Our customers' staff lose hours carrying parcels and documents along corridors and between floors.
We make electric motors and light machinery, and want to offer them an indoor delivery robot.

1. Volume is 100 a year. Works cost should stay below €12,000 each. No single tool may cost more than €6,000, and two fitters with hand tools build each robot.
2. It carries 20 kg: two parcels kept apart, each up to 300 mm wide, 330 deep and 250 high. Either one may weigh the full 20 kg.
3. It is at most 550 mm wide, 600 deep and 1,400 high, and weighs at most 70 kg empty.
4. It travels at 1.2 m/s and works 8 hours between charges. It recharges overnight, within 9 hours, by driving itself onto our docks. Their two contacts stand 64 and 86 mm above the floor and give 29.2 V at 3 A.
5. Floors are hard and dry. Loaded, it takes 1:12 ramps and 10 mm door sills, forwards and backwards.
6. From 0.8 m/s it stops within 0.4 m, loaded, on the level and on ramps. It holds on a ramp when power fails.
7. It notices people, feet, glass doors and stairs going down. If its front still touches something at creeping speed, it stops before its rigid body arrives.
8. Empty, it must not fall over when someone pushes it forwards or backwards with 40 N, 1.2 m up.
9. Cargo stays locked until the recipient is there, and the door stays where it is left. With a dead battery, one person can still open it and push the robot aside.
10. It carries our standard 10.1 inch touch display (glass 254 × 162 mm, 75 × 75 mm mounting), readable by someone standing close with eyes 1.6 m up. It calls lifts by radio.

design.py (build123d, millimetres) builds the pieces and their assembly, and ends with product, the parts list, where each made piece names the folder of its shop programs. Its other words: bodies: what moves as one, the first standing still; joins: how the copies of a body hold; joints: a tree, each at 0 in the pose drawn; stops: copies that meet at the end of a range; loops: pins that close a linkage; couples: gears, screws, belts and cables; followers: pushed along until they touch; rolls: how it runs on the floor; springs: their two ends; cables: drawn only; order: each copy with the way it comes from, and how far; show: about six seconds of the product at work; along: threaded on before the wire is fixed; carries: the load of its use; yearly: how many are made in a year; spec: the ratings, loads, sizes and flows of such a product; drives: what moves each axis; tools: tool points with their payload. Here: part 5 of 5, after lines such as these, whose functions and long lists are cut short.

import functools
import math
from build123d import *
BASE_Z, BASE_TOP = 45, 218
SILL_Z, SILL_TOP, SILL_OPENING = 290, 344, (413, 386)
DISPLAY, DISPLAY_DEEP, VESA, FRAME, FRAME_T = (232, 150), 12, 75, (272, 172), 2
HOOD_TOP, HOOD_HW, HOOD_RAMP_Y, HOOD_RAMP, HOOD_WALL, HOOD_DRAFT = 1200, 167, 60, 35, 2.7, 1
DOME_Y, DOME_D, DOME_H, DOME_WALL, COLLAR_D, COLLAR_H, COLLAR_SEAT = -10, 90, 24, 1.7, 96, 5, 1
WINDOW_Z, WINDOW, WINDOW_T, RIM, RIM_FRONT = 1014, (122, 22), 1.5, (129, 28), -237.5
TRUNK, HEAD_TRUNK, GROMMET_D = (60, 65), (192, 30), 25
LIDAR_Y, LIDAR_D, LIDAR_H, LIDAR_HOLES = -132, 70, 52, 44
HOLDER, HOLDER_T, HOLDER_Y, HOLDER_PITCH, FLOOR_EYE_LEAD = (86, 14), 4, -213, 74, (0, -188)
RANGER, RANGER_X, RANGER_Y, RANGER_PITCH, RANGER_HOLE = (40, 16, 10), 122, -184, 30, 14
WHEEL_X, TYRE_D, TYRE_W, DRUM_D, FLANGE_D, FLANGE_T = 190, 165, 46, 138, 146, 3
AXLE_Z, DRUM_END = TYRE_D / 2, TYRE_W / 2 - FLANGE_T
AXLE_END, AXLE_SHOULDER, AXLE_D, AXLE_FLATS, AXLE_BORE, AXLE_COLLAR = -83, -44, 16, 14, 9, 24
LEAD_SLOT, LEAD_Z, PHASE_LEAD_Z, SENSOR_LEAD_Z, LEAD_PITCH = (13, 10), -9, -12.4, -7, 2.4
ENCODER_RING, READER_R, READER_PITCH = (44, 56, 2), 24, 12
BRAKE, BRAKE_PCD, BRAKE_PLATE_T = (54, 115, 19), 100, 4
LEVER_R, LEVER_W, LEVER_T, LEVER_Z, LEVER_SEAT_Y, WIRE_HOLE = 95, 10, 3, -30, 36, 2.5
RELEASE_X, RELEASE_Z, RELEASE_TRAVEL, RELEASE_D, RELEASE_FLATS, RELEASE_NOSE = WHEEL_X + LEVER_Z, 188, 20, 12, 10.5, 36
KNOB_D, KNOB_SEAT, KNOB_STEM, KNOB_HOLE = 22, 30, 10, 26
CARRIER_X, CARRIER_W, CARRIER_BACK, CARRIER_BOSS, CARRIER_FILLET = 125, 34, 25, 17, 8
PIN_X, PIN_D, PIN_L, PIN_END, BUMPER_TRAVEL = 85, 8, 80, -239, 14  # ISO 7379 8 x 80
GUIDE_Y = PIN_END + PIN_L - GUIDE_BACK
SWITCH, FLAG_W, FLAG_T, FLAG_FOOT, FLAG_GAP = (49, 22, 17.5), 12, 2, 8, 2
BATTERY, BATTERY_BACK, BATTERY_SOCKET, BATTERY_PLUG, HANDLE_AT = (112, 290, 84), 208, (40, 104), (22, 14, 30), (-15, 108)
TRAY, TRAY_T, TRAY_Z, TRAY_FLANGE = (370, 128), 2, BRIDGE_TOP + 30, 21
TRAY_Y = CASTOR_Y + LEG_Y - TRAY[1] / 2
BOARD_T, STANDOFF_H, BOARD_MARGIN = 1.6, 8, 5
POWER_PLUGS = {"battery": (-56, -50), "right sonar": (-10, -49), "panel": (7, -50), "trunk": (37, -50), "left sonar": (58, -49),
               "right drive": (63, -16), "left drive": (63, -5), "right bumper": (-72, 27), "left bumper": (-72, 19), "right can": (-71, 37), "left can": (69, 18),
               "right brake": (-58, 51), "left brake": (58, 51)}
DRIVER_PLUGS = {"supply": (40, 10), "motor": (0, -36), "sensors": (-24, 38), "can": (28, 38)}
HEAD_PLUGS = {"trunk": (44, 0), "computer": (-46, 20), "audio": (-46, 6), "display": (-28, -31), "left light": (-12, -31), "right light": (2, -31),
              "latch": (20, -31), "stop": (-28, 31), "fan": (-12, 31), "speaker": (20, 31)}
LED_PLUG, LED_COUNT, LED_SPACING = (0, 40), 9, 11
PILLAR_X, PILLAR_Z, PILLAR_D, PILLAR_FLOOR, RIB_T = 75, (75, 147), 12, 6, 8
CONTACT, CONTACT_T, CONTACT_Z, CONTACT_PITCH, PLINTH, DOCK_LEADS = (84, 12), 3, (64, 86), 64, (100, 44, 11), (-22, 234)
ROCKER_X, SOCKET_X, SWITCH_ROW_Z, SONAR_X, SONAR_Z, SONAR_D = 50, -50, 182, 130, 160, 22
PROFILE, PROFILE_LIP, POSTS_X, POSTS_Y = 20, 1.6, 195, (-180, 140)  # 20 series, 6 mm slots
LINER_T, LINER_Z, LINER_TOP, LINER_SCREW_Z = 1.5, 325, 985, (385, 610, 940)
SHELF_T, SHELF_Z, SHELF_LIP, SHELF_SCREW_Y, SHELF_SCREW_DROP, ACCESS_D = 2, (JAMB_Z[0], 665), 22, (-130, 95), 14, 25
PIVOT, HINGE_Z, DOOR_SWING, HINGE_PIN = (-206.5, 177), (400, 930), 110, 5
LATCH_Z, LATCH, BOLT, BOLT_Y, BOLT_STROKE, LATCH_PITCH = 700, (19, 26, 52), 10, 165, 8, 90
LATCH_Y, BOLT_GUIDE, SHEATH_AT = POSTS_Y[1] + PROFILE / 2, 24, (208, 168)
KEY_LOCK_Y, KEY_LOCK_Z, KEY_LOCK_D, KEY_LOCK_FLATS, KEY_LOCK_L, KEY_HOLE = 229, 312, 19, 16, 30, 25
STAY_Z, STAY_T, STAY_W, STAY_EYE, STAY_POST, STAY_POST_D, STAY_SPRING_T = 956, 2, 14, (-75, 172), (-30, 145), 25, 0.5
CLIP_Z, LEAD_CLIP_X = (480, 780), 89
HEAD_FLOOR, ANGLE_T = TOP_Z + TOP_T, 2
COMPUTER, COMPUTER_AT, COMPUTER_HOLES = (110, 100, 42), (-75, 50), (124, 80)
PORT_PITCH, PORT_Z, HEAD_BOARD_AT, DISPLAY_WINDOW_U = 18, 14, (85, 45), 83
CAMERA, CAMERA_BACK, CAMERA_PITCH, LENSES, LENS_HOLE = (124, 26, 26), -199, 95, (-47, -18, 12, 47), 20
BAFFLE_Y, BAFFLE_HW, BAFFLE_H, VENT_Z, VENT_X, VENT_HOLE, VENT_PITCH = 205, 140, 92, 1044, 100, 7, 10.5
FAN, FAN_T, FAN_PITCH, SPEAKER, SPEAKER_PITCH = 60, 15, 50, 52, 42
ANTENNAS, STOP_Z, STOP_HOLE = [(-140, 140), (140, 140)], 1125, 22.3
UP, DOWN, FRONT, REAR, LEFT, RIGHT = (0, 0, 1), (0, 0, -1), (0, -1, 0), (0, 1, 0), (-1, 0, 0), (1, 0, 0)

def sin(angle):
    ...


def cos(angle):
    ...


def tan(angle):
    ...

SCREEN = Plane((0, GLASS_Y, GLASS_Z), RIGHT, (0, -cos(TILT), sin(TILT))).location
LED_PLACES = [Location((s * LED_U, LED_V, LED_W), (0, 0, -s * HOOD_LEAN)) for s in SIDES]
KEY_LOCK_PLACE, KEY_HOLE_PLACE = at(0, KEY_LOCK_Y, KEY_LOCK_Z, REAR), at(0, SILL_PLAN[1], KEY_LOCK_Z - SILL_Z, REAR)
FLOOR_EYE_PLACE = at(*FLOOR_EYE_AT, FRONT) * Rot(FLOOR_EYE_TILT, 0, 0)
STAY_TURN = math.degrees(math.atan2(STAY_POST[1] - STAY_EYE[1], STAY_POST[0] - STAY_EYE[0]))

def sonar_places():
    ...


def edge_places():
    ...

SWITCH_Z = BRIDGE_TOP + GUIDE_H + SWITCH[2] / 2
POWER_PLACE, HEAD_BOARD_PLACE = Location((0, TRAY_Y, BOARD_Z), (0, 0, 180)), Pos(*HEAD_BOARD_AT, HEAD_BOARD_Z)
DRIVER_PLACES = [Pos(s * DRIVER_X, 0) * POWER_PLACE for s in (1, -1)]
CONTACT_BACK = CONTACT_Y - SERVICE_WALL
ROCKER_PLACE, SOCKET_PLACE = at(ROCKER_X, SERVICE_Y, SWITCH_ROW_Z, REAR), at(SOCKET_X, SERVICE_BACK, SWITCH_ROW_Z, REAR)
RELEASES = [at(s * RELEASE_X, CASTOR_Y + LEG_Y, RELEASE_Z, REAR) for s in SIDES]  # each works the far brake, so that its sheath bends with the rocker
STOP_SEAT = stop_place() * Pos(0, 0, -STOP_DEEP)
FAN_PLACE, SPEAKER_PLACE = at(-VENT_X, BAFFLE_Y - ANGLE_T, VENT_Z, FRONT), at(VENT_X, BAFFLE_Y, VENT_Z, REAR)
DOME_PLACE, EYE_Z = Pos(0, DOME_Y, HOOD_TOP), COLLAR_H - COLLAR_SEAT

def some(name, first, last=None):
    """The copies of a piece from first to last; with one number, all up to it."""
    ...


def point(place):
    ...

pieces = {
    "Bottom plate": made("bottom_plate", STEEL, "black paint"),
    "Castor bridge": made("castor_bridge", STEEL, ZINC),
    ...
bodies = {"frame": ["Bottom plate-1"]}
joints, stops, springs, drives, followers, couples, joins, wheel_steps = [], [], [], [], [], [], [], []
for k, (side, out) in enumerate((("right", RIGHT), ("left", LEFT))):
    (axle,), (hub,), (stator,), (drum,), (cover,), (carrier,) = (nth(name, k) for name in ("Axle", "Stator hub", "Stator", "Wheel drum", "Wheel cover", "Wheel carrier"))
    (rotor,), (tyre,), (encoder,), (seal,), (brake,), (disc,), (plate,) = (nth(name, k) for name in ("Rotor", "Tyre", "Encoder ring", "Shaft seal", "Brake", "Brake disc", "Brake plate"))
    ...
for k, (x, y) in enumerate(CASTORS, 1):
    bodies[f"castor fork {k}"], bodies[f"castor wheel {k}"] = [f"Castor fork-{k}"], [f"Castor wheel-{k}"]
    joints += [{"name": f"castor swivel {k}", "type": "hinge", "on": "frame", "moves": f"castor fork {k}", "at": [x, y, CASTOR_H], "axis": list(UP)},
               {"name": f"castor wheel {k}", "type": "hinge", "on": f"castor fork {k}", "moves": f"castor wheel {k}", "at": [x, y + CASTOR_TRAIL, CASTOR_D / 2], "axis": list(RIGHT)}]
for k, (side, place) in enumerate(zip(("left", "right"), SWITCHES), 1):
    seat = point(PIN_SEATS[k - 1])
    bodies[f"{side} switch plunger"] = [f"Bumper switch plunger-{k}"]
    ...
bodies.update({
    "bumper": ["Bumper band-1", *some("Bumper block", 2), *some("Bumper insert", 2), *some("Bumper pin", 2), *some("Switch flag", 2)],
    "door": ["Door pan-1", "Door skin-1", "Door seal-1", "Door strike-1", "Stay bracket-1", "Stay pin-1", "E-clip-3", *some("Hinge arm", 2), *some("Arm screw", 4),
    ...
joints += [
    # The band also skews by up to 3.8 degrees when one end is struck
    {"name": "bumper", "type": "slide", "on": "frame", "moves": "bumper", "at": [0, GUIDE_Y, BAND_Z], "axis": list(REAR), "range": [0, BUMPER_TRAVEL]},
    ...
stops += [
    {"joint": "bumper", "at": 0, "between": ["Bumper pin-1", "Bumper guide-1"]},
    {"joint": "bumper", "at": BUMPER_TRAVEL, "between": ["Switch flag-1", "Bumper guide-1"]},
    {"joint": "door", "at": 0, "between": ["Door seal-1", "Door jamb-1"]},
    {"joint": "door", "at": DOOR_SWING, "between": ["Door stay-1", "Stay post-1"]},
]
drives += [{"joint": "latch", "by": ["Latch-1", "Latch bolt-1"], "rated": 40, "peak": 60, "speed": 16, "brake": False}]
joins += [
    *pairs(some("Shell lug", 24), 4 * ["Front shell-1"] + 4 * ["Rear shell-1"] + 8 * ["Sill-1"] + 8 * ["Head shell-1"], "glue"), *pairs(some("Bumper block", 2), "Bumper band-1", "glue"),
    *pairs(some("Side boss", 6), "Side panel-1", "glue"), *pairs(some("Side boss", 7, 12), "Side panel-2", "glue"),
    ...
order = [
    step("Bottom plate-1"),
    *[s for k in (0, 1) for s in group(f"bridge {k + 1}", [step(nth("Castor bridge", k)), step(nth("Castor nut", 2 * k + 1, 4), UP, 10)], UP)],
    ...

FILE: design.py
def cable(d, corners, finish="black rubber", body="frame", moving=0, bend=3.1):
    """A cable with bends of so many diameters; its first corners may ride on a moving body."""
    corners = [Vector(corner) for corner in corners]
    ways = [(b - a).normalized() for a, b in zip(corners, corners[1:])]
    points = [(0, corners[0], ways[0])]
    for k, (before, after) in enumerate(zip(ways, ways[1:]), 1):
        cut = bend * d * tan(before.get_angle(after) / 2)
        points += [(k, corners[k] - before * cut, before), (k, corners[k] + after * cut, after)]
    points += [(len(ways), corners[-1], ways[-1])]
    return {"d": d, "finish": finish, "through": [[body if k < moving else "frame", [round(v, 2) for v in spot], [round(v, 3) for v in way]] for k, spot, way in points]}


def plug(board, spot, z, shift=0):
    """The last two corners of a cable that comes down from that height into a board's socket."""
    x, y, top = (board * Pos(spot[0] + shift, spot[1], BOARD_T + 1.5)).position
    return [(x, y, z), (x, y, top)]


def behind(place, *depths):
    return [(place * Pos(0, 0, -depth)).position for depth in depths]


def port(k):
    """The last two corners of a cable into the k-th socket on the computer's front."""
    x, y = COMPUTER_AT[0] + PORT_PITCH * (k - 2), COMPUTER_AT[1] - COMPUTER[1] / 2
    return [(x, y - 45, HEAD_FLOOR + PORT_Z), (x, y + 2, HEAD_FLOOR + PORT_Z)]


def to_power(name, z, shift=0):
    return plug(POWER_PLACE, POWER_PLUGS[name], z, shift)


def to_edge(name, back, rise, shift=0):
    """The last two corners of a cable that comes level, from that far back, into a socket on the power board's rear edge."""
    x, y, z = (POWER_PLACE * Pos(POWER_PLUGS[name][0] + shift, POWER_PLUGS[name][1], BOARD_T + rise)).position
    return [(x, back, z), (x, y, z)]


def to_head(name, z):
    return plug(HEAD_BOARD_PLACE, HEAD_PLUGS[name], z)


def up_the_trunk(shift, low, under, aside, high):
    """Through the grommets of deck and floor, under the liner, and up behind the right panel into the head."""
    x, y = HEAD_TRUNK[0] + 2, HEAD_TRUNK[1] + aside
    return [(TRUNK[0] + shift, TRUNK[1], low), (TRUNK[0] + shift, TRUNK[1], LINER_Z - under), (x, y, LINER_Z - under), (x, y, high)]


def panel_loop(x, z, back, rise, shift):
    """Slack by which the service panel is held aside while its one plug is drawn."""
    turn, end = to_edge("panel", back, rise, shift)
    return [(x, PANEL_LOOP_Y, z), (end[0], PANEL_LOOP_Y, z), (end[0], back, z), turn, end]


def from_cabinet(rise, shift):
    """From under the deck's grommet over the power board, and round into the trunk's socket."""
    turn, end = to_edge("trunk", EDGE_LOOP_Y, rise, shift)
    return [(end[0], 130 - shift / 2, 198), (*turn[:2], 198), turn, end]


def head_loop(x, z, wide):
    """Slack by which the head is held 200 mm open while its leads are plugged."""
    return [(x, HEAD_LOOP_Y, z), (x + wide, HEAD_LOOP_Y, z)]


# Rails
#   25.6 V pack    battery, 40 A, with its own protection; 4 mm2 leads; 25 A fuse and shunt on the power board
#   25.6 V middle  behind the first 30 A relay; feeds the brakes through a 2 A fuse, and charges the drivers' capacitors through 11 ohm before the second relay closes
#   25.6 V drives  behind the second 30 A relay; 12 A peak to each driver board, on 2.5 mm2; both rails are measured, so a welded contact shows at the next start
#   29.2 V charge  socket or dock contacts, 3 A, each through a diode, then a 10 A fuse
#   12 V           converter on the power board, 5 A, behind a 5 A fuse and the power switch; it keeps the drivers alive when the relays drop
#   5 V            2 A converter on the head board for the amplifier; small regulators for 5 V and 3.3 V elsewhere; the computer feeds lidar and cameras by USB
# Loads and inputs
#   wheel motors, 5 A rated, 12 A peak  bridge of each driver board     three 1 mm2 leads through the hollow axle
#   Hall sensors and encoders           each driver board, 5 V          seven-core cable through the hollow axle
#   brakes, 0.6 A each, half to hold    chopper on the power board      four-core cables; when the first relay's coil drops, a 48 V clamp closes them within 0.04 s
#   brake lever switches                in the return of both coils     the brakes' cables; the drives stay dead while a brake is lifted by hand
#   stop button, two break contacts     each feeds one relay's coil     stop cable, head board and trunk
#   bumper switches, held shut          in the return of both coils     two-core cables; a timer lets the controller bridge them for 1 s, to back off, and then locks it out for 7 s
#   ultrasonic sensors and drivers      CAN on the power board          four-core cables, with 12 V; the two rangers share one, in the trunk's plug, and each edge sensor shares that of the ultrasonic sensor beside it
#   lidar and floor camera, 5 V         computer                        their own cables beside the trunk
#   lock 0.6 A with door sensor, lights 0.08 A each, fan 0.12 A, loudspeaker 1.2 A peak, display 0.5 A, computer 2.2 A: head board, one cable each
# Plugs: no lead fits a socket on its board that would harm it
#   power board  brakes JST XH 5-way; CAN with 12 V XH 4-way; bumper switches XH 2-way
#   head board   lock XH 5-way; stop button XH 4-way; loudspeaker XH 3-way; display, lights and fan XH 2-way, 12 V on pin 1; audio PH 2-way
# In a stop the brakes work alone, as hard as the tyres grip.
# The motors are held to their rated torque except on a sill, and the drivers take no forward torque while the bumper is bridged.
RED, GREY, PANEL_LOOP_Y, EDGE_LOOP_Y, HEAD_LOOP_Y = "red plastic", "grey plastic", 145, 224, 150
RANGER_TOP = SILL_Z + 1
PLUG_TOP = (BATTERY_SOCKET[0], BATTERY_BACK + BATTERY_PLUG[1] / 2, BATTERY_SOCKET[1] + BATTERY_PLUG[2] - 10)
COMPUTER_SIDE, COMPUTER_BACK = COMPUTER_AT[0] + COMPUTER[0] / 2, COMPUTER_AT[1] + COMPUTER[1] / 2
cables = [
    *[cable(4, [Vector(PLUG_TOP) + (shift, 0, 0), (PLUG_TOP[0] + shift, PLUG_TOP[1], 166), *to_power("battery", 166, -shift)], finish) for shift, finish in ((-3.6, RED), (3.6, "black rubber"))],
    cable(3.5, [*behind(ROCKER_PLACE, 22), *panel_loop(ROCKER_X, SWITCH_ROW_Z, EDGE_LOOP_Y, 4, -4)], RED),
    cable(4, [*behind(SOCKET_PLACE, 10), *panel_loop(SOCKET_X - 2, SWITCH_ROW_Z - 1, EDGE_LOOP_Y, 4, 0)], RED),
    *[cable(2.8, [(CONTACT_PITCH / 2 - 18, CONTACT_BACK - 4.7, z), (0, CONTACT_BACK - 4.7, z), (DOCK_LEADS[0] - 2.5 * n, DOCK_LEADS[1], z), (DOCK_LEADS[0] - 2.5 * n, DOCK_LEADS[1], 187.5 + 2 * n),
                  *panel_loop(DOCK_LEADS[0] - 9, 187.5 + 2 * n, EDGE_LOOP_Y + 2 * n, 4 - 2 * n, 4)], finish) for z, n, finish in zip(CONTACT_Z, (1, -1), ("black rubber", RED))],
    cable(8, [*from_cabinet(4.5, 2)[::-1], *up_the_trunk(3, 196, 13, -3.5, 1048), *to_head("trunk", 1048)], GREY),
    cable(3, [(-RANGER_X, RANGER_Y, RANGER_TOP), (-RANGER_X, RANGER_Y, 314), (RANGER_X - 3, RANGER_Y, 314), (RANGER_X - 3, RANGER_Y, RANGER_TOP)]),
    cable(3, [(RANGER_X + 3, RANGER_Y, RANGER_TOP), (RANGER_X + 3, RANGER_Y, 301), (90, 85, 301), *[(TRUNK[0] + 3.5, TRUNK[1] + 6.5, z) for z in (301, 196)], *from_cabinet(4.5, -4.5)]),
    cable(4, [(0, LIDAR_Y, BASE_TOP), (0, LIDAR_Y, 196), *up_the_trunk(-5, 196, 6, 4.5, 1068), (*port(0)[0][:2], 1068), *port(0)]),
    cable(4, [*behind(FLOOR_EYE_PLACE, 0, 23), (*FLOOR_EYE_LEAD, 306), *[(HEAD_TRUNK[0] + 6.5, HEAD_TRUNK[1] + 2.5, z) for z in (306, 1076)], (*port(1)[0][:2], 1076), *port(1)]),
    cable(3, [(POSTS_X, BOLT_Y, LATCH_Z + LATCH[2]), (POSTS_X, BOLT_Y, 768), (208.5, BOLT_Y, 788), (208.5, 110, 788), (187, HEAD_TRUNK[1] + 2, 880),
              (187, HEAD_TRUNK[1] + 2, 1026), *to_head("latch", 1026)]),
    # The release cable's sheath is seated in the lock and in the key lock.
    cable(4, [(*SHEATH_AT, LATCH_Z), (*SHEATH_AT, 680), *[(POSTS_X + 3, 180, z) for z in (640, 590)], (POSTS_X + 3, 164, KEY_LOCK_Z), *behind(KEY_LOCK_PLACE, 65, KEY_LOCK_L)], bend=7.5),
    *[cable(d, [(COMPUTER_SIDE, y, 1010), (0, y, 1010), (0, y, 1045), *to_head(name, 1045)]) for name, d in (("computer", 5), ("audio", 3)) for y in [to_head(name, 0)[0][1]]],
    cable(5, [*behind(SCREEN * Pos(-DISPLAY_WINDOW_U, 0), DISPLAY_DEEP, 70), *head_loop(-120, 1110, 45), (*port(2)[0][:2], 1085), *port(2)]),

    cable(3.5, [*behind(SCREEN * Pos(DISPLAY_WINDOW_U, 0), DISPLAY_DEEP, 70), *head_loop(120, 1110, -45), *to_head("display", 1085)], RED),
    cable(4, [(0, CAMERA_BACK, WINDOW_Z), (0, CAMERA_BACK + 50, WINDOW_Z), *port(4)]),
    cable(3.5, [(0, DOME_Y, HOOD_TOP + EYE_Z), (0, DOME_Y, 1150), *head_loop(-25, 1150, -32), (*port(3)[0][:2], 1100), *port(3)]),
    cable(2, [(FAN / 2 - VENT_X, BAFFLE_Y - 9, VENT_Z), (-40, BAFFLE_Y - 9, VENT_Z), *to_head("fan", 1035)], RED),
    cable(2.5, [*behind(SPEAKER_PLACE, 32, 60), *to_head("speaker", VENT_Z)], RED),
    cable(4, [*behind(STOP_SEAT, 47, 260), (40, DOME_Y - 40, STOP_Z), *to_head("stop", STOP_Z)], "yellow plastic"),
    *[cable(2.8, [(x - math.copysign(15, x), y, HEAD_FLOOR + 3), (x - math.copysign(25, x), y, HEAD_FLOOR + 3), (end, COMPUTER_BACK + 15, 1005), (end, COMPUTER_BACK, 1005)])
      for (x, y), end in zip(ANTENNAS, (-85, -50))],
]
for k, (side, s) in enumerate((("right", 1), ("left", -1))):
    driver, carrier, lead_x, reader_x = DRIVER_PLACES[k], f"{side} carrier", s * (WHEEL_X + PHASE_LEAD_Z), s * (WHEEL_X + SENSOR_LEAD_Z)
    rise, brake_x, switch = TRAY_Y - TRAY[1] / 2 - 12, s * (WHEEL_X + AXLE_SHOULDER + BRAKE[2] / 2), s * (PIN_X - 20)
    for n, finish in ((-1, "yellow plastic"), (0, "green plastic"), (1, "blue plastic")):
        x, y, z = s * (LEAD_CLIP_X + 1 + LEAD_PITCH * n), LEAD_PITCH * n, AXLE_Z - 0.3
        cables += [cable(2.2, [(lead_x, y, AXLE_Z - 40.5), (lead_x, y, z), (x, y, z), (x, y + 32, z - 22), (x, y + rise, z - 5), (x, y + rise, 166),
                               *plug(driver, DRIVER_PLUGS["motor"], 166, -s * n * 5.08)], finish, carrier, 3)]
    x, brake_rise = s * (LEAD_CLIP_X - 6), s * (LEAD_CLIP_X + 7)
    sheath = cable(5, [(s * RELEASE_X, LEVER_SEAT_Y + LEVER_T / 2, AXLE_Z + LEVER_R), (s * RELEASE_X, 90, AXLE_Z + LEVER_R), (0, 105, RELEASE_Z - 2 + 3 * s),
                       *behind(RELEASES[k], 86, RELEASE_NOSE)], "black rubber", carrier, 1, bend=7)
    cables += [
        sheath,
        {"d": 1.5, "finish": "stainless steel", "through": [[f"{side} brake lever", [s * RELEASE_X, LEVER_W / 2, AXLE_Z + LEVER_R], list(REAR)], *sheath["through"],
                                                            [f"{side} release knob", point(RELEASES[k] * Pos(0, 0, -KNOB_STEM)), list(REAR)]]},
        cable(3, [(reader_x, s * READER_R, AXLE_Z - 10), (reader_x, s * READER_R, AXLE_Z - 22.3), (reader_x, 0, AXLE_Z - 22.3), (reader_x, 0, AXLE_Z + 2.5), (x, 0, AXLE_Z + 2.5),
                  (x, 32, AXLE_Z - 18), (x, rise, AXLE_Z), (x, rise, 171), *plug(driver, DRIVER_PLUGS["sensors"], 171)], GREY, carrier, 5),
        cable(3.5, [(brake_x, BRAKE[1] / 2, AXLE_Z), (brake_x, rise + 18, AXLE_Z), (s * CARRIER_X, rise + 18, AXLE_Z - 20), (brake_rise, rise, AXLE_Z), (brake_rise, rise, 177),
                    *to_power(f"{side} brake", 177)], "black rubber", carrier, 2),
        cable(7, [*to_power(f"{side} drive", 172)[::-1], *plug(driver, DRIVER_PLUGS["supply"], 172)], RED),
        cable(4, [*to_power(f"{side} can", 159)[::-1], *plug(driver, DRIVER_PLUGS["can"], 159)], GREY),
        cable(3, [*[(switch - s * inward, GUIDE_Y - SWITCH[1] / 2 - ahead, SWITCH_Z) for inward, ahead in ((0, 3), (0, 18), (44, 18))], (switch - s * 44, 20, SWITCH_Z),
                  (switch - s * 44, 50, 164), (switch - s * 44, to_power(f"{side} bumper", 0)[0][1], 164), *to_power(f"{side} bumper", 164)]),
        cable(3, [*behind(sonar_places()[1 - k], 18, 30), (s * PILLAR_X, EDGE_LOOP_Y, SONAR_Z), *to_edge(f"{side} sonar", EDGE_LOOP_Y, 3)]),
        cable(3, [*behind(edge_places()[1 - k], 18, 29), *behind(sonar_places()[1 - k] * Pos(-6, 0), 29, 18)]),
        cable(3.2, [*behind(SCREEN * LED_PLACES[1 - k] * Pos(*LED_PLUG), BOARD_T + 1.5, 35), *head_loop(s * 170, 1130, -s * 30), *to_head(f"{side} light", 1095)], "white plastic"),
    ]

product = {
    "name": "Indoor delivery robot",
    "yearly": 100,
    "pieces": pieces, "bodies": bodies, "joins": joins, "joints": joints, "stops": stops, "springs": springs, "followers": followers, "couples": couples,
    "drives": drives, "cables": cables, "order": order,
    "loops": [{"between": ["stay", "frame"], "type": "slot", "at": [*STAY_POST, STAY_Z + STAY_T / 2], "axis": list(UP), "along": [cos(STAY_TURN), sin(STAY_TURN), 0]}],
    "rolls": {"along": list(FRONT), "wheels": [["right wheel", "Tyre-1"], ["left wheel", "Tyre-2"], *[[f"castor wheel {k}", f"Castor wheel-{k}"] for k in range(1, 5)]]},
    "tools": [{"on": "Shelf-1", "at": [0, 0, SHELF_Z[0]], "payload_kg": 20}],
    "carries": [{"on": [shelf], "newtons": 200} for shelf in some("Shelf", 2)],  # either shelf may take the whole payload
    "show": [
        {"move": {"roll": 500}, "seconds": 2},
        {"move": {"bumper": BUMPER_TRAVEL}, "seconds": 0.3},
        {"move": {"bumper": 0}, "seconds": 0.3},
        {"light": True, "move": {"latch": BOLT_STROKE}, "seconds": 0.5},
        {"move": {"door": DOOR_SWING}, "seconds": 1.2},
        {"move": {"door": 0}, "seconds": 1.2},
        {"move": {"latch": 0}, "seconds": 0.5},
        {"move": {"roll": 800}, "seconds": 1.2},
    ],
    "spec": {"grams": 55000, "size": [492, None, 1228], "volts": 25.6, "watts": 62, "run_hours": 8},
}
